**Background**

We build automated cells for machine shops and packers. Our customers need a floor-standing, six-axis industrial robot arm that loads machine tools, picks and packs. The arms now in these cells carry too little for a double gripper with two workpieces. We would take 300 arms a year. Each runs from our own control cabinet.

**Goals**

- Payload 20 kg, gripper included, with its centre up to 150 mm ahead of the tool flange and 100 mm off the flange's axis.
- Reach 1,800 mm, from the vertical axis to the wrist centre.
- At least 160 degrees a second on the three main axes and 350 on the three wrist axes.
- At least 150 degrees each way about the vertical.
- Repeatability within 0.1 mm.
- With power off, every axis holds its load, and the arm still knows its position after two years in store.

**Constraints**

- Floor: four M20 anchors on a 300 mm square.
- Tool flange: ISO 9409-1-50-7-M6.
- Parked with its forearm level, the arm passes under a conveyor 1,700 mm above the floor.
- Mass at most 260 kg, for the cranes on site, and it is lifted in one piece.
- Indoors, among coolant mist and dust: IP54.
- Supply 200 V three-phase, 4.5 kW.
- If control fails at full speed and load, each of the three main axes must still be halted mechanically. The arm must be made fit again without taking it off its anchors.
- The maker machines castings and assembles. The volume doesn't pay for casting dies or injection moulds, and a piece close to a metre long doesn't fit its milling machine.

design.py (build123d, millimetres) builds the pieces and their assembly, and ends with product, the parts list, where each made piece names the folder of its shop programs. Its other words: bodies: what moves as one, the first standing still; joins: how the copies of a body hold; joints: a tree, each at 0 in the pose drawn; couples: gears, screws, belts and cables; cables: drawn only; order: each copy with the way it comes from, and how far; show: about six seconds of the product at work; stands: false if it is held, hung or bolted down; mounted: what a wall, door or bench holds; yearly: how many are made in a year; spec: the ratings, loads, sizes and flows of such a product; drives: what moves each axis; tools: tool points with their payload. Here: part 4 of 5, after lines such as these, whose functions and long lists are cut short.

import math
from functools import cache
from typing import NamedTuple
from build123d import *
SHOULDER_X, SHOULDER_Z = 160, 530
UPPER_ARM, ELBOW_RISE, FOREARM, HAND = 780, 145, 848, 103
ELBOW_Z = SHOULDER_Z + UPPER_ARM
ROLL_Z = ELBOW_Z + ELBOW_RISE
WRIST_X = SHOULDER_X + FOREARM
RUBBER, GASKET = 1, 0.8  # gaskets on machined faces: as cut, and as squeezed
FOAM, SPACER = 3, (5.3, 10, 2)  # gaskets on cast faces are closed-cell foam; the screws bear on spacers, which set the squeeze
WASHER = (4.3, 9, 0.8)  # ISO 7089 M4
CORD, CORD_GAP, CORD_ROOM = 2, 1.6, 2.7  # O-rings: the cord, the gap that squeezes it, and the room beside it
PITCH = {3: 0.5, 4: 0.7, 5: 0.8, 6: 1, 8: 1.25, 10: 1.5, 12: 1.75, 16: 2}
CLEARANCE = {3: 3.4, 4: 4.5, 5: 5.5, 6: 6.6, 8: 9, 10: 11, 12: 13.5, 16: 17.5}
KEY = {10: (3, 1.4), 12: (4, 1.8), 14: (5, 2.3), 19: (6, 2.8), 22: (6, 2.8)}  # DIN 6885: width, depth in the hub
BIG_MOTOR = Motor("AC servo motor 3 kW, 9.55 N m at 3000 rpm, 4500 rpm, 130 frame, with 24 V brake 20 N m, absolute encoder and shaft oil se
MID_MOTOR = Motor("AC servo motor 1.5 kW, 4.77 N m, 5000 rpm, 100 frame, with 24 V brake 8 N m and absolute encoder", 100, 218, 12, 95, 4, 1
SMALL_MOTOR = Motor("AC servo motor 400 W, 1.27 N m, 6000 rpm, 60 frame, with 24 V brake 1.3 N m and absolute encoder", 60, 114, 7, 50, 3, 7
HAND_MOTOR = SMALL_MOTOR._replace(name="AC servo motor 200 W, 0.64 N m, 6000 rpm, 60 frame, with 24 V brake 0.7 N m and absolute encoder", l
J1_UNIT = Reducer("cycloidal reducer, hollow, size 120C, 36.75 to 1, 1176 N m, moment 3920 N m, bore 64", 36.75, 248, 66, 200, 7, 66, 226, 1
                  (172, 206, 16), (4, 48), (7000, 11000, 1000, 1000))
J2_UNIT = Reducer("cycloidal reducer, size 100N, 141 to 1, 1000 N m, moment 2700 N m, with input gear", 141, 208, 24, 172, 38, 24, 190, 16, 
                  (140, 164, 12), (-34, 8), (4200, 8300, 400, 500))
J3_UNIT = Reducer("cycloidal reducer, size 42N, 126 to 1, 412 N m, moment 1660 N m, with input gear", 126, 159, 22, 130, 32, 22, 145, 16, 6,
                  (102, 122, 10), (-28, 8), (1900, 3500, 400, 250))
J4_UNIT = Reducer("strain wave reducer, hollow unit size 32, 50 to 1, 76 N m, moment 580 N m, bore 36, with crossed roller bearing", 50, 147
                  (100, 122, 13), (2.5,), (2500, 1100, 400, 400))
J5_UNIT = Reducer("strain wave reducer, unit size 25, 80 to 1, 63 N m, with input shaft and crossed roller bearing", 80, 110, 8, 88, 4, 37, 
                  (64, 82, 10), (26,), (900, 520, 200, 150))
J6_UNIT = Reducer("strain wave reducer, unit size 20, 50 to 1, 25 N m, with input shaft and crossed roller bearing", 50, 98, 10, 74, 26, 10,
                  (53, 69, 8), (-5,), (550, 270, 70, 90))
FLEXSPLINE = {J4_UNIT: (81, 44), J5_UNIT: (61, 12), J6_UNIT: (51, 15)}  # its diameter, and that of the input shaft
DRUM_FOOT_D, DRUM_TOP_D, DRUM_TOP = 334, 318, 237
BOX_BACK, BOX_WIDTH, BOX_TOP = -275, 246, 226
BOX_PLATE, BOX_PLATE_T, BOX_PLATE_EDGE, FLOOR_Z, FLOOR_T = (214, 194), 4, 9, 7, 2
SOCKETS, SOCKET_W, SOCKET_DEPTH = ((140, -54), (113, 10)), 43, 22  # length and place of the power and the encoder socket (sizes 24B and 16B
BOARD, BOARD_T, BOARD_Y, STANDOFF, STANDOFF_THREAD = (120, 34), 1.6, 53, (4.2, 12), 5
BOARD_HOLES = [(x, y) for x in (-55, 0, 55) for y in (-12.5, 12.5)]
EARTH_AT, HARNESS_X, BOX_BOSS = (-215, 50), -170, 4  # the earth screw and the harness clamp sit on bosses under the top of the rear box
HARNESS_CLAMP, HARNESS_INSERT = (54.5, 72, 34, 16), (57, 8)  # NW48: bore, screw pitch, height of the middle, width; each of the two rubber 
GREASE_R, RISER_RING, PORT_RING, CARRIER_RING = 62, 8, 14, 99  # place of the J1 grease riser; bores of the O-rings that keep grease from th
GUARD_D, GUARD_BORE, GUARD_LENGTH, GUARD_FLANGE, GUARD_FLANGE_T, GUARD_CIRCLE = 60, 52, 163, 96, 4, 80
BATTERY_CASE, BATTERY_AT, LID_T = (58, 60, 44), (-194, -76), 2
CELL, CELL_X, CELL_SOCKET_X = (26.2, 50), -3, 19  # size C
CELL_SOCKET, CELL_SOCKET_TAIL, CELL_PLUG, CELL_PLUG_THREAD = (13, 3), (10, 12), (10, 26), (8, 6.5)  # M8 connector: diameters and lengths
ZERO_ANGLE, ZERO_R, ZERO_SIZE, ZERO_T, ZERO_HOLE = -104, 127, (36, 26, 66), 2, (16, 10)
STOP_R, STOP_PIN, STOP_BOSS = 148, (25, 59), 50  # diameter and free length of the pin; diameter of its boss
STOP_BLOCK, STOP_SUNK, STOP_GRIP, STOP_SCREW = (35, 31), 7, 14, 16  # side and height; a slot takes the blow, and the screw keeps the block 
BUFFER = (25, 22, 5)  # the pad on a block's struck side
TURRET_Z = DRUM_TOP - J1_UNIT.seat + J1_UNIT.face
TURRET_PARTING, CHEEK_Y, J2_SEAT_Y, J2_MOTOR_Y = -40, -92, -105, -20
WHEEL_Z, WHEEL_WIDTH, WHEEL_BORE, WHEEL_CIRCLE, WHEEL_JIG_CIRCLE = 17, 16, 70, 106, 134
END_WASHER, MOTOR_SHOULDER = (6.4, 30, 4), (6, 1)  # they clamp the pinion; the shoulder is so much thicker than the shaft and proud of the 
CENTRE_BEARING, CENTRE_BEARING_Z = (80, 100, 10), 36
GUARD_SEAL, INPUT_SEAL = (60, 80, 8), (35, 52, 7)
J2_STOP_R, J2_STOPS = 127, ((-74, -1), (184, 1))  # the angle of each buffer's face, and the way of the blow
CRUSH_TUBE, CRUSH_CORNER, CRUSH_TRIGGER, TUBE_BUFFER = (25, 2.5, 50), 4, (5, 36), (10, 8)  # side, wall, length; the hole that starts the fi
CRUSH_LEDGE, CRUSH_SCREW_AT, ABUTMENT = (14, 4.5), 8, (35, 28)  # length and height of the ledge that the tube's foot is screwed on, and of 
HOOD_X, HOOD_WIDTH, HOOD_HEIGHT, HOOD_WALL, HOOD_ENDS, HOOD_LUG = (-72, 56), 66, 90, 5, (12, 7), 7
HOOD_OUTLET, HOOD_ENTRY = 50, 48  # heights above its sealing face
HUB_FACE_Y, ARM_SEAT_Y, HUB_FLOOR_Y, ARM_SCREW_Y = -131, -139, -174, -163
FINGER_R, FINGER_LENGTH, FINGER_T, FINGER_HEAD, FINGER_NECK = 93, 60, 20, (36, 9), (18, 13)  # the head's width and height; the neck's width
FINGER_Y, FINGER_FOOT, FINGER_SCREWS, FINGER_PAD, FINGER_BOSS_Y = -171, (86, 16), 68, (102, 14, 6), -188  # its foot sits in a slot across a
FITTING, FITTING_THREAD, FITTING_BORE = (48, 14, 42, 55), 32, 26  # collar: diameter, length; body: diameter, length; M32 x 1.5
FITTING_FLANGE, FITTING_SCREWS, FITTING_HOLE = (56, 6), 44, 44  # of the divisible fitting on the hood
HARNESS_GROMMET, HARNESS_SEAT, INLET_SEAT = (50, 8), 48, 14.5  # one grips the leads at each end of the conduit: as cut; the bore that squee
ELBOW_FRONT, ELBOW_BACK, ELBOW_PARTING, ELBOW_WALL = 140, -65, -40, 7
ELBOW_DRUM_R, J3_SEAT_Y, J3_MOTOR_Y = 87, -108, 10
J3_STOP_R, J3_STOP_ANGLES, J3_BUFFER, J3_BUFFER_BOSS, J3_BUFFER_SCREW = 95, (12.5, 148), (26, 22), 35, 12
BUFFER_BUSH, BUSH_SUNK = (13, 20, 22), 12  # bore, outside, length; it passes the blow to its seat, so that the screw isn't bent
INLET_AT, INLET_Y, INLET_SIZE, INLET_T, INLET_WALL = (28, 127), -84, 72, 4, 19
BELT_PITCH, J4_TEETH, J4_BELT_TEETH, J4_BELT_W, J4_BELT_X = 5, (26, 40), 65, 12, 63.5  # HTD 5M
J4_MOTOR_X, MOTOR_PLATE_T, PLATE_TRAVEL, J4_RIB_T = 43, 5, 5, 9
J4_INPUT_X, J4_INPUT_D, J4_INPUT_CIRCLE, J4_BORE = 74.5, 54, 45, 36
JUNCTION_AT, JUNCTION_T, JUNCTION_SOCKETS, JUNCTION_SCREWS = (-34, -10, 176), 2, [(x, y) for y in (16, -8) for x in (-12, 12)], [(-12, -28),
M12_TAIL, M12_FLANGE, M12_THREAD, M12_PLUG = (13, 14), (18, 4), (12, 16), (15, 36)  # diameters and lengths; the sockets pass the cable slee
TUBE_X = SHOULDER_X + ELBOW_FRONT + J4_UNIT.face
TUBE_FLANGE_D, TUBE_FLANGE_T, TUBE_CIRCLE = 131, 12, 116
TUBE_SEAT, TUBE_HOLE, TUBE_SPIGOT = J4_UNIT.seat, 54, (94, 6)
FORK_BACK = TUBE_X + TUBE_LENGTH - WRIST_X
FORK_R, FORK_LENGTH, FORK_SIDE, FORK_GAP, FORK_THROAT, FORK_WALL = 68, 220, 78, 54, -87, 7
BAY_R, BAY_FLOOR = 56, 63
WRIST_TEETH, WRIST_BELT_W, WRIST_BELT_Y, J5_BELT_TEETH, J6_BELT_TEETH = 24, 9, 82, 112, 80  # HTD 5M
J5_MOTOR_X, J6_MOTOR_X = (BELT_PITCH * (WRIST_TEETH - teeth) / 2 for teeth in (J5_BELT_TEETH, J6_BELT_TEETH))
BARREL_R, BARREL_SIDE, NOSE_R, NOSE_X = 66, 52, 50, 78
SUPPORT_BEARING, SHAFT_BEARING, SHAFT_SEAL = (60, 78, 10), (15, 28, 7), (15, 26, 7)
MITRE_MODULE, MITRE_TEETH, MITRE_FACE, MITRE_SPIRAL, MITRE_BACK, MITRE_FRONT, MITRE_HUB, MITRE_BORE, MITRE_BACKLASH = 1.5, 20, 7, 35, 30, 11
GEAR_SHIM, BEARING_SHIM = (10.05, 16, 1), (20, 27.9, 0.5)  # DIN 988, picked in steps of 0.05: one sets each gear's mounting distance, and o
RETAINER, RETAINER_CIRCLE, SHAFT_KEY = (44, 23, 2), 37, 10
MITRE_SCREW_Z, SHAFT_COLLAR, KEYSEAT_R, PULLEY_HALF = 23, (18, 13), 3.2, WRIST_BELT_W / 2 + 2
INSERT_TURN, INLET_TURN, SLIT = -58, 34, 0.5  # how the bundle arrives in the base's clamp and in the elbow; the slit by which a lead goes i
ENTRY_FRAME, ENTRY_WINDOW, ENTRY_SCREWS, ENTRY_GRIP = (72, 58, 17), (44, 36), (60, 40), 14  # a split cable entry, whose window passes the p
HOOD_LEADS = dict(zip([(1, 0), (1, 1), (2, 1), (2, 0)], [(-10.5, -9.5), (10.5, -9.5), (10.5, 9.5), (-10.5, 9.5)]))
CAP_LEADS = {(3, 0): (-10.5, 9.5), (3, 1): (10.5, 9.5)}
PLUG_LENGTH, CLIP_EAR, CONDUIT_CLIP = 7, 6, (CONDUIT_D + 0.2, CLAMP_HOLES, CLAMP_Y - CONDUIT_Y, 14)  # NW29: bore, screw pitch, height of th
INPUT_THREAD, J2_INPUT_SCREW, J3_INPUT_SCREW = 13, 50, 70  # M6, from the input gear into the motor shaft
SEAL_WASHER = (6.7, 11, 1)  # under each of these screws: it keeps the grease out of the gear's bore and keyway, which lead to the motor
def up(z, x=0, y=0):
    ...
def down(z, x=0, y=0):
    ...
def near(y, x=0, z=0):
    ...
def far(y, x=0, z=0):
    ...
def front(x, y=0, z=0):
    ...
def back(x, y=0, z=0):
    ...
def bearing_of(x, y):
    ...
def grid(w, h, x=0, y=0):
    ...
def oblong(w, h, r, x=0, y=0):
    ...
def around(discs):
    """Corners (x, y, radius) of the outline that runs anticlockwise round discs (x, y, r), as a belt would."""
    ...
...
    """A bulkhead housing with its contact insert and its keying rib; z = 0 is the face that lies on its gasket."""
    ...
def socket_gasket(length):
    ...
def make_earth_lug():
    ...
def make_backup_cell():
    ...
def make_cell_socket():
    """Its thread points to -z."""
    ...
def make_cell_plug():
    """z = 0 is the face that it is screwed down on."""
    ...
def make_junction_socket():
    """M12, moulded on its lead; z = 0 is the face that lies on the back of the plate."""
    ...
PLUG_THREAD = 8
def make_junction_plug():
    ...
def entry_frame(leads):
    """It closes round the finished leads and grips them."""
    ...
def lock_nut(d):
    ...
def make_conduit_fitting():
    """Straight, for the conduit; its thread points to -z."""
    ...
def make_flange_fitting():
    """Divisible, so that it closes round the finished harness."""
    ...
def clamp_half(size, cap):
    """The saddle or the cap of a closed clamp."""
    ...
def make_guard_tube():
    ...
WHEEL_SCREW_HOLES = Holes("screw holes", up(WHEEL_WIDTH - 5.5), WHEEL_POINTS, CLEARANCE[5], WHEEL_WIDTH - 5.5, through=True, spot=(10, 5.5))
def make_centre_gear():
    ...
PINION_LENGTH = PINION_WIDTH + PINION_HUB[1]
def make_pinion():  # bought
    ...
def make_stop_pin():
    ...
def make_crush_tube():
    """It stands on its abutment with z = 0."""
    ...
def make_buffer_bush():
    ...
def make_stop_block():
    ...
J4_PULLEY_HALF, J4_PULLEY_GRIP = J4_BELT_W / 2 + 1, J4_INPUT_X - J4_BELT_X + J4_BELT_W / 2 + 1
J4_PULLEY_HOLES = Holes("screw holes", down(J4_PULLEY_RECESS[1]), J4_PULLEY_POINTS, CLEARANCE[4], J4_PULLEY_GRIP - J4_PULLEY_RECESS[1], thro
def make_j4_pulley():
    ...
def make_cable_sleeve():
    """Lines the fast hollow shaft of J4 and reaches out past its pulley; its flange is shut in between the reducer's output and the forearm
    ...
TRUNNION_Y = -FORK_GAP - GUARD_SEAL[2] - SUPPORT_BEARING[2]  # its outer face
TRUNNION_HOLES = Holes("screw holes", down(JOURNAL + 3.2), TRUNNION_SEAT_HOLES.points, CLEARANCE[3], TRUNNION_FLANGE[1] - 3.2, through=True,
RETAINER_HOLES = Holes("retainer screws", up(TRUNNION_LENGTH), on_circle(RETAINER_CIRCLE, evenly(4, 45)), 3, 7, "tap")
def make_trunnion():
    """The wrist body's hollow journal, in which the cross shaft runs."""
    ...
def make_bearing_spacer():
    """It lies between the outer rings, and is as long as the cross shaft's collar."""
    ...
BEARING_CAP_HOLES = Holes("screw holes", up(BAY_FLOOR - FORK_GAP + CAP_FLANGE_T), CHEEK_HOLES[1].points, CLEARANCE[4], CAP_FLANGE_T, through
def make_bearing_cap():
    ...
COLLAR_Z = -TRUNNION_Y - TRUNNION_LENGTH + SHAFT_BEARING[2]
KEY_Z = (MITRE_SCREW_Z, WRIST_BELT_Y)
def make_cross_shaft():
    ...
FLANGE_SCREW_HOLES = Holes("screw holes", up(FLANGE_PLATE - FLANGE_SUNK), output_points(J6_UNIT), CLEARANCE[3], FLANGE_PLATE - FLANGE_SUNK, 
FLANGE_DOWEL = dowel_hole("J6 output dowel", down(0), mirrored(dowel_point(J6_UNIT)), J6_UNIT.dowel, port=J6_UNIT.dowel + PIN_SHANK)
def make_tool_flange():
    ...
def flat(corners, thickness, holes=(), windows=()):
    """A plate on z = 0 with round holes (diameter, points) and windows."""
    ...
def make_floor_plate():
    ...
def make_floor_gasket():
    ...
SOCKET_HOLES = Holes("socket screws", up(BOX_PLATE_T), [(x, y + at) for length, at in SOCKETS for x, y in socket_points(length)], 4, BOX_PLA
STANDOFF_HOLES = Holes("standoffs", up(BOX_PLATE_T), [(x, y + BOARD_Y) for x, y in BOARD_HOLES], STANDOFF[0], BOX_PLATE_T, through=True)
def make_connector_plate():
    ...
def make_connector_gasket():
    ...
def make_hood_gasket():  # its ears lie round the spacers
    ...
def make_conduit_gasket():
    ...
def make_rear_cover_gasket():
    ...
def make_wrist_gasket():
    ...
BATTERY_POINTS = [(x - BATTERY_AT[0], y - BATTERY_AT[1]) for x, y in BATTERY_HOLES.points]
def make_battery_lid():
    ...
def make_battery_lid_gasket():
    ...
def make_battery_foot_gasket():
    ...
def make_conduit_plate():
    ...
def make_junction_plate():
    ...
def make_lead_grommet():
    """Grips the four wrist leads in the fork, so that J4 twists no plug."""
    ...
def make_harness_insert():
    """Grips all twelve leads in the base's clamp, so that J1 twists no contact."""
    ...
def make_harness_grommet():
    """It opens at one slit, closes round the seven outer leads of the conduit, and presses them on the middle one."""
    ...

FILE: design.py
FINGER_CUTS = [Holes("screw holes", far(FINGER_FOOT[1], 0, FINGER_T / 2), FINGER_SEAT_HOLES.points, CLEARANCE[8], FINGER_FOOT[1], through=True),
               zero_mark(far(FINGER_LENGTH, 0, FINGER_T / 2), -FINGER_T / 2 - 4, FINGER_T / 2 + 4, 90)]


def finger_blank():
    """The neck tapers, so that it bends along its length; y runs from the foot to the head."""
    (foot, sole), (head, high), chin = FINGER_FOOT, FINGER_HEAD, FINGER_LENGTH - FINGER_HEAD[1]
    side = [(foot / 2, 0, 1), (foot / 2, sole, 1), (FINGER_NECK[0] / 2, sole, 10), (FINGER_NECK[1] / 2, chin, 8), (head / 2, chin, 1), (head / 2, chin + high, 1)]
    return flat(side + [(-x, y, r) for x, y, r in side[::-1]], FINGER_T)


def make_stop_finger():
    with BuildPart() as finger:
        add(finger_blank())
        machine(FINGER_CUTS)
    return finger.part


MOTOR_PLATE_HOLES = Holes("motor screws", up(MOTOR_PLATE_T), motor_points(SMALL_MOTOR), SMALL_MOTOR.screw, MOTOR_PLATE_T, "tap", True)


def make_motor_plate():  # its slots tension the belt
    corners = around([(sx * x, sy * y, r) for sx, sy in ((1, 1), (-1, 1), (-1, -1), (1, -1)) for x, y, r in ((27, 26, 6), (PLATE_SLOTS[2][0] + PLATE_TRAVEL / 2, PLATE_SLOTS[2][1], 7))[::sx * sy]])
    slots = [oblong(PLATE_TRAVEL + 5, 5, 2.49, *p) for p in PLATE_SLOTS]
    return flat(corners, MOTOR_PLATE_T, [(SMALL_MOTOR.pilot + 0.4, [(0, 0)]), (MOTOR_PLATE_HOLES.d, MOTOR_PLATE_HOLES.points)], slots)


def make_bearing_retainer():
    with BuildPart() as retainer:
        with BuildSketch():
            Circle(RETAINER[0] / 2)
            Circle(RETAINER[1] / 2, mode=Mode.SUBTRACT)
            with Locations(*RETAINER_HOLES.points):
                Circle(CLEARANCE[3] / 2, mode=Mode.SUBTRACT)
        extrude(amount=RETAINER[2])
    return retainer.part


ZERO_POINT = (16, 3)  # the pointer: how far its shoulders drop, and the width of its tip
ZERO_EYE = (4, 10, 13)  # the hole in its upright: diameter, aside, height


def make_zero_bracket():
    """An angle whose tip shows where J1 is at zero; x points away from the axis."""
    (width, foot, height), t = ZERO_SIZE, ZERO_T
    with BuildPart() as bracket:
        add(prism(near(0), [(0, 0, 2 * t), (foot, 0), (foot, t), (t, t, t), (t, height), (0, height)], -width / 2, width / 2))
        for side in (-1, 1):
            add(prism(front(0), [(side * width / 2, height - ZERO_POINT[0]), (side * width / 2, height), (side * ZERO_POINT[1] / 2, height)], 0, t), mode=Mode.SUBTRACT)
        with Locations(*[(ZERO_HOLE[0], side * ZERO_HOLE[1]) for side in (-1, 1)]):
            Hole(CLEARANCE[4] / 2)
        add(rod(front(0, *ZERO_EYE[1:]), ZERO_EYE[0], 0, t), mode=Mode.SUBTRACT)
    return bracket.part


def make_battery_board():
    return flat(oblong(*BOARD, 2), BOARD_T, [(3.2, BOARD_HOLES)])


# ================================================================ the printed piece
CASE_HEIGHT = BATTERY_CASE[2] - LID_T - GASKET
CELL_Z = CASE_HEIGHT - CELL[0] / 2 - 0.2


def make_battery_case():
    long, wide, _ = BATTERY_CASE
    with BuildPart() as case:
        add(prism(Plane.XY, oblong(long, wide, 4), 0, CASE_HEIGHT))
        add(prism(Plane.XY, oblong(long - 5, wide - 5, 1.5), 2.5, CASE_HEIGHT), mode=Mode.SUBTRACT)
        add([prism(Plane.XY, oblong(10, 10, 4, *p), 0, CASE_HEIGHT) for p in BATTERY_POINTS])
        for side in (-1, 1):  # the cell's cradles and end stops
            add([prism(Plane.XY, grid(CELL[0] + 4, 3, CELL_X, side * 14), 0, CELL_Z), prism(Plane.XY, grid(4, 4, CELL_X, side * (wide / 2 - 3.5)), 0, CASE_HEIGHT)])
        add(rod(near(0, CELL_X, CELL_Z), CELL[0] + 0.4, -CELL[1] / 2 - 0.4, CELL[1] / 2 + 0.4), mode=Mode.SUBTRACT)
        add(prism(up(CELL_Z), grid(CELL[0], CELL[1] + 0.8, CELL_X), 0, CELL[0]), mode=Mode.SUBTRACT)
        with Locations(*BATTERY_POINTS):
            Hole(CLEARANCE[4] / 2)
        with Locations((CELL_SOCKET_X, 0)):
            Hole(CELL_SOCKET[0] / 2 + 0.5)
    return case.part


# ================================================================ where everything sits
BASE, TURRET = Pos(0, 0, 0), Pos(0, 0, TURRET_Z)
ARM, ELBOW = Pos(SHOULDER_X, 0, SHOULDER_Z), Pos(SHOULDER_X, 0, ELBOW_Z)
TUBE, WRIST = Pos(TUBE_X, 0, ROLL_Z), Pos(WRIST_X, 0, ROLL_Z)


def on(link, plane, height=0):
    return link * plane.offset(height).location


def at(link, holes, height=0):
    return [link * place for place in holes.places(height)]


def spread(frame, points, height=0):
    return [frame * Pos(*p, height) for p in points]


PANEL, HOOD, REAR_COVER = on(BASE, BOX_PLATE_HOLES.plane, SPACER[2]), on(TURRET, HOOD_SEAT, SPACER[2]), ELBOW * Pos(ELBOW_BACK - GASKET, 0, 0)
BOARD_PLACE, BATTERY = on(PANEL, down(BOX_PLATE_T - STANDOFF[1], 0, BOARD_Y)), Pos(*BATTERY_AT, BOX_TOP)
INLET, FLANGE = on(ELBOW, near(INLET_Y, *INLET_AT)), on(WRIST, front(NOSE_X + J6_UNIT.face))
TRUNNION, CROSS_SHAFT, J6_SHAFT = on(WRIST, far(TRUNNION_Y)), on(WRIST, near(0)), on(WRIST, front(0))
BEARING_CAP = on(WRIST, near(-FORK_GAP))
COVERS = [on(WRIST, far(FORK_SIDE)), on(WRIST, near(-FORK_SIDE))]
REDUCERS = {1: (J1_UNIT, on(TURRET, down(0))), 2: (J2_UNIT, on(TURRET, at_shoulder(near, J2_SEAT_Y))), 3: (J3_UNIT, on(ELBOW, near(J3_SEAT_Y))),
            4: (J4_UNIT, on(ELBOW, J4_AT)), 5: (J5_UNIT, on(WRIST, near(BAY_FLOOR + J5_UNIT.thick))), 6: (J6_UNIT, on(WRIST, front(NOSE_X)))}
J1_REDUCER, J2_REDUCER, J3_REDUCER, J4_REDUCER, J5_REDUCER, J6_REDUCER = (place for _, place in REDUCERS.values())
J1_CASE = J1_REDUCER * Rot(0, 0, 180 / J1_UNIT.screws)
MOTORS = {1: (BIG_MOTOR, on(TURRET, Plane(J1_MOTOR_AT.origin, (0, 1, 0), (0, 0, -1)))), 2: (BIG_MOTOR, on(ARM, Plane((0, J2_MOTOR_Y, 0), (0, 0, -1), (0, -1, 0)))),
          3: (MID_MOTOR, on(ELBOW, Plane((0, J3_MOTOR_Y, 0), (0, 0, -1), (0, -1, 0)))), 4: (SMALL_MOTOR, on(ELBOW, Plane((J4_MOTOR_X, J4_DISTANCE, ELBOW_RISE), (0, -1, 0), (1, 0, 0)))),
          5: (SMALL_MOTOR, on(WRIST, Plane((J5_MOTOR_X, BAY_FLOOR, 0), (-1, 0, 0), (0, 1, 0)))), 6: (HAND_MOTOR, on(WRIST, Plane((J6_MOTOR_X, -BAY_FLOOR, 0), (-1, 0, 0), (0, -1, 0))))}
J1_MOTOR, J2_MOTOR, J3_MOTOR, J4_MOTOR, J5_MOTOR, J6_MOTOR = (place for _, place in MOTORS.values())
J1_PLUG_LONGER = 15
PINION = J1_MOTOR * Pos(0, 0, BIG_MOTOR.pilot_length + MOTOR_SHOULDER[1])
INPUT_GEAR_ENDS = [J2_MOTOR * Pos(0, 0, input_gear_end(BIG_MOTOR, J2_INPUT_SCREW)), J3_MOTOR * Pos(0, 0, input_gear_end(MID_MOTOR, J3_INPUT_SCREW))]
J4_PULLEY, J4_MOTOR_PULLEY = on(ELBOW, front(J4_BELT_X - J4_PULLEY_HALF, 0, ELBOW_RISE)), J4_MOTOR * Pos(0, 0, J4_BELT_X - J4_MOTOR_X)
J5_MOTOR_PULLEY, J6_MOTOR_PULLEY = (motor * Pos(0, 0, WRIST_BELT_Y - BAY_FLOOR) for motor in (J5_MOTOR, J6_MOTOR))
J5_PULLEY, J6_PULLEY, J5_SHAFT = on(WRIST, far(WRIST_BELT_Y)), on(WRIST, near(-WRIST_BELT_Y)), FLEXSPLINE[J5_UNIT][1]
SHAFT_BEARINGS = [CROSS_SHAFT * Pos(0, 0, COLLAR_Z + z) for z in (-SHAFT_BEARING[2], SHAFT_COLLAR[1])]
KEYS = [CROSS_SHAFT * Pos(0, 0, z) for z in KEY_Z] + [J6_SHAFT * Pos(0, 0, MITRE_SCREW_Z)]
J1_STOP, FINGER = at(BASE, J1_STOP_HOLE)[0], ARM * Pos(0, FINGER_Y, FINGER_SEAT.origin.Z - FINGER_T / 2)
BUFFERS = [on(J1_STOP, facing(0, 0, STOP_BLOCK[1] - 1 - BUFFER[1] / 2), STOP_BLOCK[0] / 2) for facing in (near, far)]
CRUSH_TUBES = [on(J2_REDUCER * Rot(0, 0, angle), Plane((J2_STOP_R, way * CRUSH_END, CRUSH_LEDGE[1] + CRUSH_TUBE[0] / 2), (0, 0, 1), (0, -way, 0))) for angle, way in J2_STOPS]
FITTINGS = [on(HOOD, HOOD_FITTING.plane), INLET * Pos(0, 0, GASKET + INLET_T)]
FRAMES = [on(HOOD, HOOD_WINDOW.plane), on(REAR_COVER, CAP_WINDOW.plane)]
CLIPS, CLAMP = [on(ARM, seat.plane) for seat in CLAMP_SEATS], on(BASE, HARNESS_HOLES.plane) * Rot(0, 0, 90)
INSERT = on(BASE, front(HARNESS_X, 0, HARNESS_HOLES.plane.origin.Z - HARNESS_CLAMP[2])) * Rot(0, 0, INSERT_TURN)
HARNESS_GROMMETS = [on(HOOD, front(HOOD_X[0], 0, HOOD_OUTLET)), INLET * Pos(0, 0, -INLET_SEAT) * Rot(0, 0, INLET_TURN)]
JUNCTION, CELL_SEAT, GROMMET_PLACE = on(ELBOW, JUNCTION_HOLES.plane), at(BASE, CELL_SOCKET_HOLE)[0], on(WRIST, front(GROMMET_X))
JUNCTION_PLUGS = spread(JUNCTION, JUNCTION_SOCKETS, M12_THREAD[1] - PLUG_THREAD)
PLATE_SCREWS = {4: (ELBOW, J4_PLATE_HOLES), 5: (WRIST, WRIST_PLATE_HOLES[0]), 6: (WRIST, WRIST_PLATE_HOLES[1])}


def plug_place(axis, k):
    motor, place = MOTORS[axis]
    return on(place, socket_plane(motor, k), socket_size(motor, k)[1])


def on_key(frame, shaft, length, z=0):
    """A set screw whose tip bears on the key."""
    return [on(frame, front(shaft / 2 + KEY[shaft][1] - 0.3 + length, 0, z))]


def case_screws(axis):
    unit, place = REDUCERS[axis]
    return spread(place, case_points(unit), counterbore(unit))


def motor_screws(axis):
    motor, place = MOTORS[axis]
    return spread(on(place, down(-motor.flange)), motor_points(motor))


def in_step(frame):
    return [frame * Pos(0, 0, -CORD_ROOM / 2)]


def in_face(*frames):
    return [frame * Pos(0, 0, -CORD_GAP / 2) for frame in frames]


# Cap screws are of class 12.9; where a head or a thread bears in aluminium, they are tightened as class 8.8 (M4 3, M5 6, M6 10 N m).
# All screws go in with thread locker, which also seals those in through holes, and which joins doesn't list
# name: body, standard, diameter, length, places
CAP, BUTTON, SET = "ISO4762", "ISO7380", "ISO4026"
SCREWS = {
    "Floor plate screw": ("base", BUTTON, 4, 10, at(BASE, FLOOR_HOLES, GASKET + FLOOR_T)),
    "Connector plate screw": ("base", BUTTON, 5, 12, at(BASE, BOX_PLATE_HOLES, SPACER[2] + BOX_PLATE_T)),
    "Socket screw": ("base", CAP, 4, 10, at(PANEL, SOCKET_HOLES, GASKET + 5)),
    "Board screw": ("base", BUTTON, 3, 6, spread(BOARD_PLACE, BOARD_HOLES, BOARD_T)),
    "Earth screw": ("base", CAP, 5, 8, at(BASE, EARTH_HOLE, 1)),
    "Battery case screw": ("base", CAP, 4, 50, at(BASE, BATTERY_HOLES, BATTERY_CASE[2] + GASKET)),
    "Zero bracket screw": ("base", BUTTON, 4, 8, at(BASE, ZERO_HOLES, ZERO_T)),
    "Guard tube screw": ("base", CAP, 4, 10, at(BASE, GUARD_HOLES, GUARD_FLANGE_T)),
    "J1 buffer screw": ("base", CAP, STOP_SCREW, 35, at(BASE, J1_STOP_HOLE, STOP_GRIP)),
    "Harness clamp screw": ("base", CAP, 5, 50, at(BASE, HARNESS_HOLES, HARNESS_CLAMP[2] + CLIP_EAR)),
    "J1 carrier screw": ("base", CAP, 12, 40, at(BASE, CARRIER_HOLES)),
    "J1 case screw": ("turret", CAP, 10, 70, at(TURRET, J1_CASE_HOLES, counterbore(J1_UNIT))),
    "Centre gear screw": ("J1 input", CAP, 5, 20, at(TURRET * Pos(0, 0, WHEEL_Z), WHEEL_SCREW_HOLES)),
    "Pinion screw": ("J1 rotor", BUTTON, 6, 16, [PINION * Pos(0, 0, PINION_LENGTH + END_WASHER[2])]),
    "J1 motor screw": ("turret", CAP, 8, 25, motor_screws(1)),
    "Hood screw": ("turret", CAP, 5, 16, at(TURRET, HOOD_HOLES, SPACER[2] + HOOD_LUG)),
    "Flange fitting screw": ("turret", CAP, 4, 14, at(HOOD, HOOD_FITTING, FITTING_FLANGE[1])),
    "Hood frame screw": ("turret", CAP, 4, 20, at(HOOD, HOOD_FRAME_HOLES, ENTRY_GRIP)),
    "J2 case screw": ("turret", CAP, 8, 30, case_screws(2)),
    "Stop pin screw": ("turret", CAP, 6, 30, at(TURRET, STOP_CROSS_HOLE)),
    "Crush tube screw": ("turret", CAP, 5, 12, at(TURRET, J2_STOP_HOLES, CRUSH_TUBE[1])),
    "Drain screw": ("turret", CAP, 10, 10, at(TURRET, DRAIN_HOLE)),
    "J2 motor screw": ("turret", CAP, 8, 25, motor_screws(2)),
    "J2 input screw": ("J2 rotor", CAP, 6, J2_INPUT_SCREW, [INPUT_GEAR_ENDS[0] * Pos(0, 0, SEAL_WASHER[2])]),
    "J2 output screw": ("upper arm", CAP, 10, 40, at(ARM, ARM_HOLES[0])),
    "Conduit clip screw": ("upper arm", CAP, 5, 35, [place for seat in CLAMP_SEATS for place in at(ARM, seat, CONDUIT_CLIP[2] + CLIP_EAR)]),
    "Stop finger screw": ("upper arm", CAP, 8, 30, at(ARM, FINGER_SEAT_HOLES, FINGER_FOOT[1])),
    "J3 output screw": ("upper arm", CAP, 8, 40, at(ARM, ARM_HOLES[1])),
    "J3 case screw": ("elbow", CAP, 6, 30, case_screws(3)),
    "J3 buffer screw": ("elbow", CAP, J3_BUFFER_SCREW, 45, at(ELBOW, J3_BUFFER_HOLES, BUFFER_BUSH[2])),
    "J3 motor screw": ("elbow", CAP, 8, 25, motor_screws(3)),
    "J3 input screw": ("J3 rotor", CAP, 6, J3_INPUT_SCREW, [INPUT_GEAR_ENDS[1] * Pos(0, 0, SEAL_WASHER[2])]),
    "Conduit plate screw": ("elbow", BUTTON, 4, 12, at(ELBOW, INLET_HOLES, GASKET + INLET_T)),
    "Junction plate screw": ("elbow", CAP, 4, 8, at(ELBOW, JUNCTION_HOLES, JUNCTION_T)),
    "Rear cover screw": ("elbow", CAP, 4, 18, at(REAR_COVER, CAP_SCREW_HOLES)),
    "Cover frame screw": ("elbow", CAP, 4, 20, at(REAR_COVER, CAP_FRAME_HOLES, ENTRY_GRIP)),
    "J4 case screw": ("elbow", CAP, 5, 25, case_screws(4)),
    "J4 pulley screw": ("J4 input", CAP, 4, 20, at(J4_PULLEY, J4_PULLEY_HOLES)),
    "J4 output screw": ("forearm", CAP, 5, 20, spread(on(TUBE, front(TUBE_WALL_X)), output_points(J4_UNIT))),
    "Fork screw": ("forearm", CAP, 6, 25, at(WRIST, FORK_TUBE_HOLES, TUBE_FLANGE_T)),
    "J5 case screw": ("forearm", CAP, 4, 16, at(WRIST, CHEEK_HOLES[0], J5_UNIT.thick)),

    "J5 output screw": ("wrist", CAP, 4, 18, spread(on(WRIST, near(J5_WALL_Y)), output_points(J5_UNIT))),
    "J5 pulley set screw": ("J5 input", SET, 4, 6, on_key(J5_PULLEY, J5_SHAFT, 6)),
    "Bearing cap screw": ("forearm", CAP, 4, 14, at(BEARING_CAP, BEARING_CAP_HOLES)),
    "Trunnion screw": ("wrist", CAP, 3, 10, at(TRUNNION, TRUNNION_HOLES)),
    "Retainer screw": ("wrist", BUTTON, 3, 8, at(TRUNNION, RETAINER_HOLES, RETAINER[2])),
    "J6 pulley set screw": ("cross shaft", SET, 4, 6, on_key(J6_PULLEY, MITRE_BORE, 6)),
    "Driving gear set screw": ("cross shaft", SET, 4, 5, on_key(CROSS_SHAFT, MITRE_BORE, 5, MITRE_SCREW_Z)),
    "Driven gear set screw": ("J6 input", SET, 4, 5, on_key(J6_SHAFT, MITRE_BORE, 5, MITRE_SCREW_Z)),
    "J6 case screw": ("wrist", CAP, 3, 14, case_screws(6)),
    "Tool flange screw": ("flange", CAP, 3, 10, at(FLANGE, FLANGE_SCREW_HOLES)),
    "Far cover screw": ("forearm", CAP, 4, 12, at(COVERS[0], COVER_SCREW_HOLES, GASKET)),
    "Near cover screw": ("forearm", CAP, 4, 12, at(COVERS[1], COVER_SCREW_HOLES, GASKET))}
for axis, link, pulley in ((4, "elbow", J4_MOTOR_PULLEY), (5, "forearm", J5_MOTOR_PULLEY), (6, "forearm", J6_MOTOR_PULLEY)):
    SCREWS[f"J{axis} motor screw"] = (link, CAP, 5, 12, motor_screws(axis))
    SCREWS[f"J{axis} tension screw"] = (link, CAP, 4, 14, at(*PLATE_SCREWS[axis], MOTOR_PLATE_T + WASHER[2]))
    SCREWS[f"J{axis} motor set screw"] = (f"J{axis} rotor", SET, 4, 6, on_key(pulley, SMALL_MOTOR.shaft, 6))

# name: body, bore, places
O_RINGS = {
    "J1 carrier O-ring": ("base", J1_UNIT.output, in_step(on(BASE, up(DRUM_TOP)))), "J1 case O-ring": ("turret", J1_UNIT.body, in_step(J1_REDUCER)),
    "J2 motor O-ring": ("turret", BIG_MOTOR.pilot, in_step(on(TURRET, at_shoulder(far, J2_MOTOR_Y)))),
    "J3 motor O-ring": ("elbow", MID_MOTOR.pilot - 5, in_face(on(ELBOW, far(J3_MOTOR_Y - MID_MOTOR.pilot_length)))),
    "J1 motor O-ring": ("turret", BIG_MOTOR.pilot, in_step(on(TURRET, J1_MOTOR_AT))), "J2 case O-ring": ("turret", J2_UNIT.body, in_step(J2_REDUCER)),
    "J2 output O-ring": ("upper arm", J2_UNIT.output, in_step(on(ARM, far(HUB_FACE_Y)))), "J3 output O-ring": ("upper arm", J3_UNIT.output, in_step(on(ELBOW, far(HUB_FACE_Y)))),
    "J3 case O-ring": ("elbow", J3_UNIT.body, in_step(J3_REDUCER)), "J4 case O-ring": ("elbow", J4_UNIT.body, in_step(J4_REDUCER)),
    "J4 output O-ring": ("forearm", J4_UNIT.output, in_step(on(TUBE, back(-TUBE_SEAT)))), "Fork O-ring": ("forearm", TUBE_SPIGOT[0], in_step(on(WRIST, back(FORK_BACK)))),
    "J5 case O-ring": ("forearm", J5_UNIT.body, in_step(on(WRIST, far(BAY_FLOOR)))), "Bearing cap O-ring": ("forearm", J5_UNIT.body, in_step(on(WRIST, near(-BAY_FLOOR)))),
    "Trunnion O-ring": ("wrist", BODY_BORE, in_step(on(WRIST, TRUNNION_SEAT))), "J6 case O-ring": ("wrist", J6_UNIT.body, in_step(J6_REDUCER)),
    "Guard tube O-ring": ("base", GUARD_D, in_step(Pos(0, 0, GUARD_Z))), "J1 inner O-ring": ("base", CARRIER_RING, in_face(Pos(0, 0, CARRIER_Z))),
    "Riser O-ring": ("base", RISER_RING, in_face(Pos(GREASE_R, 0, CARRIER_Z))), "Port O-ring": ("upper arm", PORT_RING, in_face(on(ARM, far(ARM_SEAT_Y)), on(ELBOW, far(ARM_SEAT_Y)))),
    "J5 output O-ring": ("wrist", J5_UNIT.output, in_step(on(WRIST, J5_SEAT)))}

# name: body, diameter, the copy that it is pressed into, places
DOWELS = {name: (body, holes.d, home, [at(link, holes)[0] * Rot(0, 0, bearing_of(*holes.points[0]))]) for name, body, home, link, holes in (
    ("J1 carrier dowel", "base", "Base-1", BASE, CARRIER_DOWEL), ("J1 case dowel", "turret", "Turret-1", TURRET, J1_CASE_DOWEL),
    ("J2 dowel", "upper arm", "Upper arm-1", ARM, ARM_DOWELS[0]), ("J3 dowel", "upper arm", "Upper arm-1", ARM, ARM_DOWELS[1]),
    ("J4 dowel", "forearm", "Forearm tube-1", TUBE, TUBE_DOWEL), ("Fork dowel", "forearm", "Forearm tube-1", TUBE, TUBE_FORK_DOWEL),
    ("J5 dowel", "wrist", "Wrist body-1", WRIST, J5_DOWEL), ("J6 dowel", "flange", "Tool flange-1", FLANGE, FLANGE_DOWEL))}
GREASE_PLUGS = at(BASE, BASE_PORT, -4) + at(TURRET, J1_PORT, -1) + at(TURRET, J2_PORT, -0.5) + at(ARM, ARM_PORTS[0]) + at(ARM, ARM_PORTS[1]) + at(ELBOW, J3_PORT, -0.5)
GREASE_PLUGS += [at(WRIST, port, -0.5)[0] for port in BODY_PORTS]


def fasteners(name):
    """Each place of a screw, O-ring or dowel, with its shape."""
    entry = {**SCREWS, **O_RINGS, **DOWELS}[name]
    part = screw(*entry[1:4]) if name in SCREWS else o_ring(entry[1]) if name in O_RINGS else dowel(entry[1])
    return [(place, part) for place in entry[-1]]


if __name__ == "__main__":
    large, medium, small, hand = ([part(m) for part in (motor_stator, motor_rotor, motor_brake, motor_encoder)] for m in (BIG_MOTOR, MID_MOTOR, SMALL_MOTOR, HAND_MOTOR))
    bearings = {axis: main_bearing(unit) for axis, (unit, _) in REDUCERS.items()}
    buffer, crush_tube, tube_buffer, buffer_bush, round_buffer = make_buffer(), make_crush_tube(), make_tube_buffer(), make_buffer_bush(), make_round_buffer()
    clip, clip_cap, harness_insert, harness_grommet = clamp_half(CONDUIT_CLIP, False), clamp_half(CONDUIT_CLIP, True), make_harness_insert(), make_harness_grommet()
    cover, gasket, motor_plate, gear_shim, key = make_wrist_cover(), make_wrist_gasket(), make_motor_plate(), bush(*GEAR_SHIM), make_parallel_key()
    large_seal, input_seal, seal_washer, grease_plug, spacer = shaft_seal(GUARD_SEAL), shaft_seal(INPUT_SEAL), bush(*SEAL_WASHER), pipe_plug(10), bush(*SPACER)
    junction_socket, junction_nut, junction_plug = make_junction_socket(), lock_nut(M12_THREAD[0]), make_junction_plug()
    outer_ring, inner_ring, washer, standoff = bearing_ring(SHAFT_BEARING, True), bearing_ring(SHAFT_BEARING, False), bush(*WASHER), make_standoff()
    motor_pulley = timing_pulley(WRIST_TEETH, WRIST_BELT_W, SMALL_MOTOR.shaft)
    large_plug, small_plugs = motor_plug(BIG_MOTOR, 0), [motor_plug(SMALL_MOTOR, k) for k in (0, 1)]
    assembly = Compound(children=[
        BASE * make_base(),  # Base-1
        on(BASE, FLOOR_HOLES.plane) * make_floor_gasket(),  # Floor gasket-1
        on(BASE, FLOOR_HOLES.plane, GASKET) * make_floor_plate(),  # Floor plate-1
        on(BASE, BOX_PLATE_HOLES.plane) * make_connector_gasket(),  # Connector gasket-1
        *[place * spacer for place in at(BASE, BOX_PLATE_HOLES) + at(TURRET, HOOD_HOLES)],  # Spacer
        PANEL * make_connector_plate(),  # Connector plate-1
        PANEL * Pos(0, SOCKETS[0][1], BOX_PLATE_T) * socket_gasket(SOCKETS[0][0]),  # Power socket gasket-1
        PANEL * Pos(0, SOCKETS[1][1], BOX_PLATE_T) * socket_gasket(SOCKETS[1][0]),  # Encoder socket gasket-1
        PANEL * Pos(0, SOCKETS[0][1], BOX_PLATE_T + GASKET) * panel_socket(SOCKETS[0][0]),  # Power socket-1
        PANEL * Pos(0, SOCKETS[1][1], BOX_PLATE_T + GASKET) * panel_socket(SOCKETS[1][0]),  # Encoder socket-1
        on(BASE, EARTH_HOLE.plane) * make_earth_lug(),  # Earth lug-1
        *[on(PANEL, down(BOX_PLATE_T, *p)) * standoff for p in STANDOFF_HOLES.points],  # Standoff
        BOARD_PLACE * make_battery_board(),  # Battery board-1
        CELL_SEAT * make_cell_socket(),  # Cell socket-1
        CELL_SEAT * Pos(0, 0, CELL_SOCKET[1]) * make_cell_plug(),  # Cell plug-1
        BATTERY * Pos(0, 0, -GASKET) * make_battery_foot_gasket(),  # Battery foot gasket-1
        BATTERY * make_battery_case(),  # Battery case-1
        on(BATTERY, near(0, CELL_X, CELL_Z)) * make_backup_cell(),  # Backup cell-1
        BATTERY * Pos(0, 0, CASE_HEIGHT) * make_battery_lid_gasket(),  # Battery lid gasket-1
        BATTERY * Pos(0, 0, CASE_HEIGHT + GASKET) * make_battery_lid(),  # Battery lid-1
        Rot(0, 0, ZERO_ANGLE) * Pos(ZERO_R, 0, DRUM_TOP) * make_zero_bracket(),  # Zero bracket-1
        Pos(0, 0, DECK_UNDER) * make_guard_tube(),  # Guard tube-1
        CLAMP * clamp_half(HARNESS_CLAMP, False),  # Harness clamp-1
        CLAMP * clamp_half(HARNESS_CLAMP, True),  # Harness clamp cap-1
        *[INSERT * Pos(0, 0, z) * harness_insert for z in (-HARNESS_INSERT[1], 0)],  # Harness insert
        J1_STOP * make_stop_block(),  # Stop block-1
        *[place * buffer for place in BUFFERS],  # Buffer
        J1_CASE * reducer_case(J1_UNIT),  # J1 reducer case-1
        J1_REDUCER * reducer_output(J1_UNIT),  # J1 reducer output-1
        *[J1_REDUCER * Pos(0, 0, z) * bearings[1] for z in J1_UNIT.bearing_z],  # J1 main bearing
        J1_REDUCER * make_j1_reducer_input(),  # J1 input gear-1
        J2_REDUCER * reducer_case(J2_UNIT),  # J2 reducer case-1
        J2_REDUCER * reducer_output(J2_UNIT),  # J2 reducer output-1
        *[J2_REDUCER * Pos(0, 0, z) * bearings[2] for z in J2_UNIT.bearing_z],  # J2 main bearing
        J2_MOTOR * input_gear(BIG_MOTOR, J2_INPUT_SCREW),  # J2 input gear-1
        J3_REDUCER * reducer_case(J3_UNIT),  # J3 reducer case-1
        J3_REDUCER * reducer_output(J3_UNIT),  # J3 reducer output-1
        *[J3_REDUCER * Pos(0, 0, z) * bearings[3] for z in J3_UNIT.bearing_z],  # J3 main bearing
        J3_MOTOR * input_gear(MID_MOTOR, J3_INPUT_SCREW),  # J3 input gear-1
        *[place * seal_washer for place in INPUT_GEAR_ENDS],  # Seal washer
        J4_REDUCER * reducer_case(J4_UNIT),  # J4 reducer case-1
        J4_REDUCER * reducer_output(J4_UNIT),  # J4 reducer output-1
        *[J4_REDUCER * Pos(0, 0, z) * bearings[4] for z in J4_UNIT.bearing_z],  # J4 main bearing
        J4_REDUCER * wave_generator(J4_UNIT, J4_INPUT_X - ELBOW_FRONT),  # J4 wave generator-1
        J5_REDUCER * reducer_case(J5_UNIT),  # J5 reducer case-1
        J5_REDUCER * reducer_output(J5_UNIT),  # J5 reducer output-1
        *[J5_REDUCER * Pos(0, 0, z) * bearings[5] for z in J5_UNIT.bearing_z],  # J5 main bearing
        J5_REDUCER * wave_generator(J5_UNIT, BAY_FLOOR + J5_UNIT.thick - WRIST_BELT_Y - PULLEY_HALF),  # J5 wave generator-1
        J6_REDUCER * reducer_case(J6_UNIT),  # J6 reducer case-1
        J6_REDUCER * reducer_output(J6_UNIT),  # J6 reducer output-1
        *[J6_REDUCER * Pos(0, 0, z) * bearings[6] for z in J6_UNIT.bearing_z],  # J6 main bearing
        J6_REDUCER * wave_generator(J6_UNIT, MITRE_SEAT - MITRE_STUB[1] - NOSE_X),  # J6 wave generator-1
        *[place * large[0] for place in (J1_MOTOR, J2_MOTOR)],  # Large motor stator
        *[place * large[1] for place in (J1_MOTOR, J2_MOTOR)],  # Large motor rotor
        *[place * large[2] for place in (J1_MOTOR, J2_MOTOR)],  # Large motor brake
        *[place * large[3] for place in (J1_MOTOR, J2_MOTOR)],  # Large motor encoder
        J3_MOTOR * medium[0],  # Medium motor stator-1
        J3_MOTOR * medium[1],  # Medium motor rotor-1
        J3_MOTOR * medium[2],  # Medium motor brake-1
        J3_MOTOR * medium[3],  # Medium motor encoder-1
        *[place * small[0] for place in (J4_MOTOR, J5_MOTOR)],  # Small motor stator
        *[place * small[1] for place in (J4_MOTOR, J5_MOTOR)],  # Small motor rotor
        *[place * small[2] for place in (J4_MOTOR, J5_MOTOR)],  # Small motor brake
        *[place * small[3] for place in (J4_MOTOR, J5_MOTOR)],  # Small motor encoder
        J6_MOTOR * hand[0],  # Hand motor stator-1
        J6_MOTOR * hand[1],  # Hand motor rotor-1
        J6_MOTOR * hand[2],  # Hand motor brake-1
        J6_MOTOR * hand[3],  # Hand motor encoder-1
        *[plug_place(axis, 0) * large_plug for axis in (1, 2)],  # Large power plug
        plug_place(1, 1) * motor_plug(BIG_MOTOR, 1, J1_PLUG_LONGER),  # J1 encoder plug-1
        plug_place(2, 1) * motor_plug(BIG_MOTOR, 1),  # J2 encoder plug-1
        plug_place(3, 0) * motor_plug(MID_MOTOR, 0),  # J3 power plug-1
        plug_place(3, 1) * motor_plug(MID_MOTOR, 1),  # J3 encoder plug-1
        *[plug_place(axis, 0) * small_plugs[0] for axis in (4, 5, 6)],  # Small power plug
        *[plug_place(axis, 1) * small_plugs[1] for axis in (4, 5, 6)],  # Small encoder plug
        TURRET * make_turret(),  # Turret-1
        TURRET * Pos(0, 0, WHEEL_Z) * make_centre_gear(),  # Centre gear-1
        PINION * make_pinion(),  # Pinion-1
        PINION * Pos(0, 0, PINION_LENGTH) * bush(*END_WASHER),  # Pinion washer-1
        TURRET * Pos(0, 0, CENTRE_BEARING_Z) * bearing_ring(CENTRE_BEARING, True),  # Centre bearing outer ring-1
        TURRET * Pos(0, 0, CENTRE_BEARING_Z) * bearing_ring(CENTRE_BEARING, False),  # Centre bearing inner ring-1
        *[place * large_seal for place in (on(TURRET, down(SEAL_Z + GUARD_SEAL[2])), BEARING_CAP)],  # Large shaft seal
        *[MOTORS[axis][1] * Pos(0, 0, MOTORS[axis][0].pilot_length + 4) * input_seal for axis in (2, 3)],  # Input shaft seal
        TURRET * Pos(STOP_R, 0, 0) * make_stop_pin(),  # Stop pin-1
        *[place * crush_tube for place in CRUSH_TUBES],  # Crush tube
        *[place * Pos(0, 0, CRUSH_TUBE[2]) * tube_buffer for place in CRUSH_TUBES],  # Tube buffer
        on(TURRET, HOOD_SEAT) * make_hood_gasket(),  # Hood gasket-1
        HOOD * make_cable_hood(),  # Cable hood-1
        *[place * harness_grommet for place in HARNESS_GROMMETS],  # Harness grommet
        FITTINGS[0] * make_flange_fitting(),  # Flange fitting-1
        FITTINGS[1] * make_conduit_fitting(),  # Conduit fitting-1
        FITTINGS[1] * Pos(0, 0, -INLET_T - 5) * lock_nut(FITTING_THREAD),  # Fitting nut-1
        FRAMES[0] * entry_frame(HOOD_LEADS),  # Hood entry frame-1
        FRAMES[1] * entry_frame(CAP_LEADS),  # Cover entry frame-1
        *[place * grease_plug for place in GREASE_PLUGS],  # Grease plug
        ARM * make_upper_arm(),  # Upper arm-1
        FINGER * make_stop_finger(),  # Stop finger-1
        *[place * clip for place in CLIPS],  # Conduit clip
        *[place * clip_cap for place in CLIPS],  # Clip cap
        ELBOW * make_elbow_housing(),  # Elbow housing-1
        *[place * buffer_bush for place in at(ELBOW, J3_BUFFER_HOLES)],  # Buffer bush
        *[place * round_buffer for place in at(ELBOW, J3_BUFFER_HOLES, BUSH_SUNK)],  # Round buffer
        at(ELBOW, ELBOW_PORT)[0] * pipe_plug(ELBOW_PORT.d),  # Inspection plug-1
        INLET * make_conduit_gasket(),  # Conduit gasket-1
        INLET * Pos(0, 0, GASKET) * make_conduit_plate(),  # Conduit plate-1
        JUNCTION * make_junction_plate(),  # Junction plate-1
        *[place * junction_socket for place in spread(JUNCTION, JUNCTION_SOCKETS[:2])],  # Wrist power socket
        *[place * junction_socket for place in spread(JUNCTION, JUNCTION_SOCKETS[2:])],  # Wrist encoder socket
        *[place * junction_nut for place in spread(JUNCTION, JUNCTION_SOCKETS, JUNCTION_T)],  # Junction nut
        *[place * junction_plug for place in JUNCTION_PLUGS[:2]],  # Wrist power plug
        *[place * junction_plug for place in JUNCTION_PLUGS[2:]],  # Wrist encoder plug
        on(REAR_COVER, front(0)) * make_rear_cover_gasket(),  # Rear cover gasket-1
        REAR_COVER * make_elbow_rear_cover(),  # Elbow rear cover-1
        *[place * motor_plate for place in (J4_MOTOR, J5_MOTOR, J6_MOTOR)],  # Motor plate
        *[place * washer for seat in PLATE_SCREWS.values() for place in at(*seat, MOTOR_PLATE_T)],  # Washer
        J4_MOTOR_PULLEY * timing_pulley(J4_TEETH[0], J4_BELT_W, SMALL_MOTOR.shaft),  # J4 motor pulley-1
        J4_PULLEY * make_j4_pulley(),  # J4 pulley-1
        J4_MOTOR_PULLEY * timing_belt(J4_BELT_TEETH, *J4_TEETH, J4_BELT_W),  # J4 belt-1
        TUBE * make_forearm_tube(),  # Forearm tube-1
        on(TUBE, front(0)) * make_cable_sleeve(),  # Cable sleeve-1
        WRIST * make_wrist_fork(),  # Wrist fork-1
        GROMMET_PLACE * make_lead_grommet(),  # Lead grommet-1
        *[place * gasket for place in COVERS],  # Wrist gasket
        *[place * Pos(0, 0, GASKET) * cover for place in COVERS],  # Wrist cover
        *[place * motor_pulley for place in (J5_MOTOR_PULLEY, J6_MOTOR_PULLEY)],  # Wrist motor pulley

        J5_PULLEY * timing_pulley(WRIST_TEETH, WRIST_BELT_W, J5_SHAFT, False),  # J5 pulley-1
        J6_PULLEY * timing_pulley(WRIST_TEETH, WRIST_BELT_W, MITRE_BORE, False),  # J6 pulley-1
        J5_PULLEY * Pos(J5_MOTOR_X, 0) * timing_belt(J5_BELT_TEETH, WRIST_TEETH, WRIST_TEETH, WRIST_BELT_W),  # J5 belt-1
        J6_PULLEY * Pos(J6_MOTOR_X, 0) * timing_belt(J6_BELT_TEETH, WRIST_TEETH, WRIST_TEETH, WRIST_BELT_W),  # J6 belt-1
        TRUNNION * make_trunnion(),  # Trunnion-1
        BEARING_CAP * make_bearing_cap(),  # Bearing cap-1
        *[place * outer_ring for place in SHAFT_BEARINGS],  # Shaft bearing outer ring
        *[place * inner_ring for place in SHAFT_BEARINGS],  # Shaft bearing inner ring
        CROSS_SHAFT * Pos(0, 0, COLLAR_Z) * make_bearing_spacer(),  # Bearing spacer-1
        SHAFT_BEARINGS[1] * Pos(0, 0, SHAFT_BEARING[2]) * bush(*BEARING_SHIM),  # Bearing shim-1
        on(TRUNNION, RETAINER_HOLES.plane) * make_bearing_retainer(),  # Bearing retainer-1
        TRUNNION * shaft_seal(SHAFT_SEAL),  # Cross shaft seal-1
        CROSS_SHAFT * make_cross_shaft(),  # Cross shaft-1
        *[place * key for place in KEYS],  # Parallel key
        *[place * Pos(0, 0, MITRE_BACK) * gear_shim for place in (CROSS_SHAFT, J6_SHAFT)],  # Gear shim
        CROSS_SHAFT * mitre_gear(-1),  # Driving mitre gear-1
        J6_SHAFT * mitre_gear(1),  # Driven mitre gear-1
        WRIST * make_wrist_body(),  # Wrist body-1
        TRUNNION * bearing_ring(SUPPORT_BEARING, True),  # Support bearing outer ring-1
        TRUNNION * bearing_ring(SUPPORT_BEARING, False),  # Support bearing inner ring-1
        FLANGE * make_tool_flange(),  # Tool flange-1
        *[place * part for place, part in fasteners("J1 carrier O-ring")],  # J1 carrier O-ring
        *[place * part for place, part in fasteners("J1 case O-ring")],  # J1 case O-ring
        *[place * part for place, part in fasteners("J1 motor O-ring")],  # J1 motor O-ring
        *[place * part for place, part in fasteners("J2 motor O-ring")],  # J2 motor O-ring
        *[place * part for place, part in fasteners("J3 motor O-ring")],  # J3 motor O-ring
        *[place * part for place, part in fasteners("J2 case O-ring")],  # J2 case O-ring
        *[place * part for place, part in fasteners("J2 output O-ring")],  # J2 output O-ring
        *[place * part for place, part in fasteners("J3 output O-ring")],  # J3 output O-ring
        *[place * part for place, part in fasteners("J3 case O-ring")],  # J3 case O-ring
        *[place * part for place, part in fasteners("J4 case O-ring")],  # J4 case O-ring
        *[place * part for place, part in fasteners("J4 output O-ring")],  # J4 output O-ring
        *[place * part for place, part in fasteners("Fork O-ring")],  # Fork O-ring
        *[place * part for place, part in fasteners("J5 case O-ring")],  # J5 case O-ring
        *[place * part for place, part in fasteners("Trunnion O-ring")],  # Trunnion O-ring
        *[place * part for place, part in fasteners("Bearing cap O-ring")],  # Bearing cap O-ring
        *[place * part for place, part in fasteners("J6 case O-ring")],  # J6 case O-ring
        *[place * part for place, part in fasteners("Guard tube O-ring")],  # Guard tube O-ring
        *[place * part for place, part in fasteners("J1 inner O-ring")],  # J1 inner O-ring
        *[place * part for place, part in fasteners("Riser O-ring")],  # Riser O-ring
        *[place * part for place, part in fasteners("Port O-ring")],  # Port O-ring
        *[place * part for place, part in fasteners("J5 output O-ring")],  # J5 output O-ring
        *[place * part for place, part in fasteners("J1 carrier dowel")],  # J1 carrier dowel
        *[place * part for place, part in fasteners("J1 case dowel")],  # J1 case dowel
        *[place * part for place, part in fasteners("J2 dowel")],  # J2 dowel
        *[place * part for place, part in fasteners("J3 dowel")],  # J3 dowel
        *[place * part for place, part in fasteners("J4 dowel")],  # J4 dowel
        *[place * part for place, part in fasteners("Fork dowel")],  # Fork dowel
        *[place * part for place, part in fasteners("J5 dowel")],  # J5 dowel
        *[place * part for place, part in fasteners("J6 dowel")],  # J6 dowel
        *[place * part for place, part in fasteners("Floor plate screw")],  # Floor plate screw
        *[place * part for place, part in fasteners("Connector plate screw")],  # Connector plate screw
        *[place * part for place, part in fasteners("Socket screw")],  # Socket screw
        *[place * part for place, part in fasteners("Board screw")],  # Board screw
        *[place * part for place, part in fasteners("Earth screw")],  # Earth screw
        *[place * part for place, part in fasteners("Battery case screw")],  # Battery case screw
        *[place * part for place, part in fasteners("Zero bracket screw")],  # Zero bracket screw
        *[place * part for place, part in fasteners("Guard tube screw")],  # Guard tube screw
        *[place * part for place, part in fasteners("J1 buffer screw")],  # J1 buffer screw
        *[place * part for place, part in fasteners("Harness clamp screw")],  # Harness clamp screw
        *[place * part for place, part in fasteners("J1 carrier screw")],  # J1 carrier screw
        *[place * part for place, part in fasteners("J1 case screw")],  # J1 case screw
        *[place * part for place, part in fasteners("Centre gear screw")],  # Centre gear screw
        *[place * part for place, part in fasteners("Pinion screw")],  # Pinion screw
        *[place * part for place, part in fasteners("J1 motor screw")],  # J1 motor screw
        *[place * part for place, part in fasteners("Hood screw")],  # Hood screw
        *[place * part for place, part in fasteners("Flange fitting screw")],  # Flange fitting screw
        *[place * part for place, part in fasteners("Hood frame screw")],  # Hood frame screw
        *[place * part for place, part in fasteners("J2 case screw")],  # J2 case screw
        *[place * part for place, part in fasteners("Stop pin screw")],  # Stop pin screw
        *[place * part for place, part in fasteners("Crush tube screw")],  # Crush tube screw
        *[place * part for place, part in fasteners("Drain screw")],  # Drain screw
        *[place * part for place, part in fasteners("J2 motor screw")],  # J2 motor screw
        *[place * part for place, part in fasteners("J2 input screw")],  # J2 input screw
        *[place * part for place, part in fasteners("J2 output screw")],  # J2 output screw
        *[place * part for place, part in fasteners("Conduit clip screw")],  # Conduit clip screw
        *[place * part for place, part in fasteners("Stop finger screw")],  # Stop finger screw
        *[place * part for place, part in fasteners("J3 output screw")],  # J3 output screw
        *[place * part for place, part in fasteners("J3 case screw")],  # J3 case screw
        *[place * part for place, part in fasteners("J3 buffer screw")],  # J3 buffer screw
        *[place * part for place, part in fasteners("J3 motor screw")],  # J3 motor screw
        *[place * part for place, part in fasteners("J3 input screw")],  # J3 input screw
        *[place * part for place, part in fasteners("Conduit plate screw")],  # Conduit plate screw
        *[place * part for place, part in fasteners("Junction plate screw")],  # Junction plate screw
        *[place * part for place, part in fasteners("Rear cover screw")],  # Rear cover screw
        *[place * part for place, part in fasteners("Cover frame screw")],  # Cover frame screw
        *[place * part for place, part in fasteners("J4 case screw")],  # J4 case screw
        *[place * part for place, part in fasteners("J4 pulley screw")],  # J4 pulley screw
        *[place * part for place, part in fasteners("J4 output screw")],  # J4 output screw
        *[place * part for place, part in fasteners("Fork screw")],  # Fork screw
        *[place * part for place, part in fasteners("J5 case screw")],  # J5 case screw
        *[place * part for place, part in fasteners("J5 output screw")],  # J5 output screw
        *[place * part for place, part in fasteners("J5 pulley set screw")],  # J5 pulley set screw
        *[place * part for place, part in fasteners("Trunnion screw")],  # Trunnion screw
        *[place * part for place, part in fasteners("Bearing cap screw")],  # Bearing cap screw
        *[place * part for place, part in fasteners("Retainer screw")],  # Retainer screw
        *[place * part for place, part in fasteners("J6 pulley set screw")],  # J6 pulley set screw
        *[place * part for place, part in fasteners("Driving gear set screw")],  # Driving gear set screw
        *[place * part for place, part in fasteners("Driven gear set screw")],  # Driven gear set screw
        *[place * part for place, part in fasteners("J6 case screw")],  # J6 case screw
        *[place * part for place, part in fasteners("Tool flange screw")],  # Tool flange screw
        *[place * part for place, part in fasteners("Far cover screw")],  # Far cover screw
        *[place * part for place, part in fasteners("Near cover screw")],  # Near cover screw
        *[place * part for place, part in fasteners("J4 motor screw")],  # J4 motor screw
        *[place * part for place, part in fasteners("J4 tension screw")],  # J4 tension screw
        *[place * part for place, part in fasteners("J4 motor set screw")],  # J4 motor set screw
        *[place * part for place, part in fasteners("J5 motor screw")],  # J5 motor screw
        *[place * part for place, part in fasteners("J5 tension screw")],  # J5 tension screw
        *[place * part for place, part in fasteners("J5 motor set screw")],  # J5 motor set screw
        *[place * part for place, part in fasteners("J6 motor screw")],  # J6 motor screw
        *[place * part for place, part in fasteners("J6 tension screw")],  # J6 tension screw
        *[place * part for place, part in fasteners("J6 motor set screw")],  # J6 motor set screw
    ])


# ================================================================ pieces
def copies(name, *numbers):
    """These copies of a piece; of a screw, O-ring or dowel all of them, and of other pieces the first, if none is named."""
    entry = {**SCREWS, **O_RINGS, **DOWELS}.get(name)
    return [f"{name}-{k}" for k in numbers or range(1, len(entry[-1]) + 1 if entry else 2)]


def firsts(*names):
    return [copy for name in names for copy in copies(name)]


def thread(male, d, start, end, pitch=0):
    return {"male": male, "d": d, "pitch": pitch or PITCH[d], "from": [round(v, 3) for v in start], "to": [round(v, 3) for v in end]}


def tapped(holes):
    return [thread(False, holes.d, holes.plane.from_local_coords((*p, 0)), holes.plane.from_local_coords((*p, -holes.depth)), holes.pitch) for p in holes.points]


def made(name, material, finish, *holes, **more):
    threads = [t for h in holes if isinstance(h, Holes) and h.kind == "tap" for t in tapped(h)]
    return {name: {"folder": name.lower().replace(" ", "_"), "material": material, "finish": finish, **({"threads": threads} if threads else {}), **more}}


def bought(name, sold_as, material, finish, grams, threads=(), **more):
    return {name: {"bought": sold_as, "material": material, "finish": finish, "grams": grams, **({"threads": list(threads)} if threads else {}), **more}}


def coupling_nut(m, k, male):
    """The thread between a motor's socket and its plug."""
    _, height, d, _ = socket_size(m, k)
    plane = socket_plane(m, k).offset(height) if male else Plane.XY
    return [thread(male, d - 5, plane.offset(6 * male).origin, plane.offset(6 * (not male)).origin, 1)]


def set_screw_thread(bore, outside, z=0):
    return [thread(False, 4, (outside, 0, z), (bore / 2 + KEY[bore][1], 0, z))]


WHITE, IRON, ALLOY = "white paint", "ductile iron", "aluminium A356"  # the aluminium links come from the foundry solution treated and aged to T6
MOTOR_NAMES = {1: ("Large", 1), 2: ("Large", 2), 3: ("Medium", 1), 4: ("Small", 1), 5: ("Small", 2), 6: ("Hand", 1)}
PLUG_NAMES = {1: ("Large power plug-1", "J1 encoder plug-1"), 2: ("Large power plug-2", "J2 encoder plug-1"), 3: ("J3 power plug-1", "J3 encoder plug-1"),
              **{axis: (f"Small power plug-{axis - 3}", f"Small encoder plug-{axis - 3}") for axis in (4, 5, 6)}}
# These screws, the pipe plugs and the reducers are bought plain, and get their white when the assembled arm is painted
PAINTED = ("Battery case screw", "Zero bracket screw", "J2 output screw", "J3 output screw", "Far cover screw", "Near cover screw", "Conduit clip screw", "Drain screw", "J2 case screw", "J3 case screw",
           "Stop pin screw", "Crush tube screw", "Stop finger screw", "J3 buffer screw", "J4 case screw", "J6 case screw")
pieces = {
    **made("Base", IRON, WHITE), **made("Turret", IRON, WHITE), **made("Upper arm", IRON, WHITE),
    **made("Elbow housing", ALLOY, WHITE), **made("Elbow rear cover", ALLOY, WHITE), **made("Forearm tube", ALLOY, WHITE),
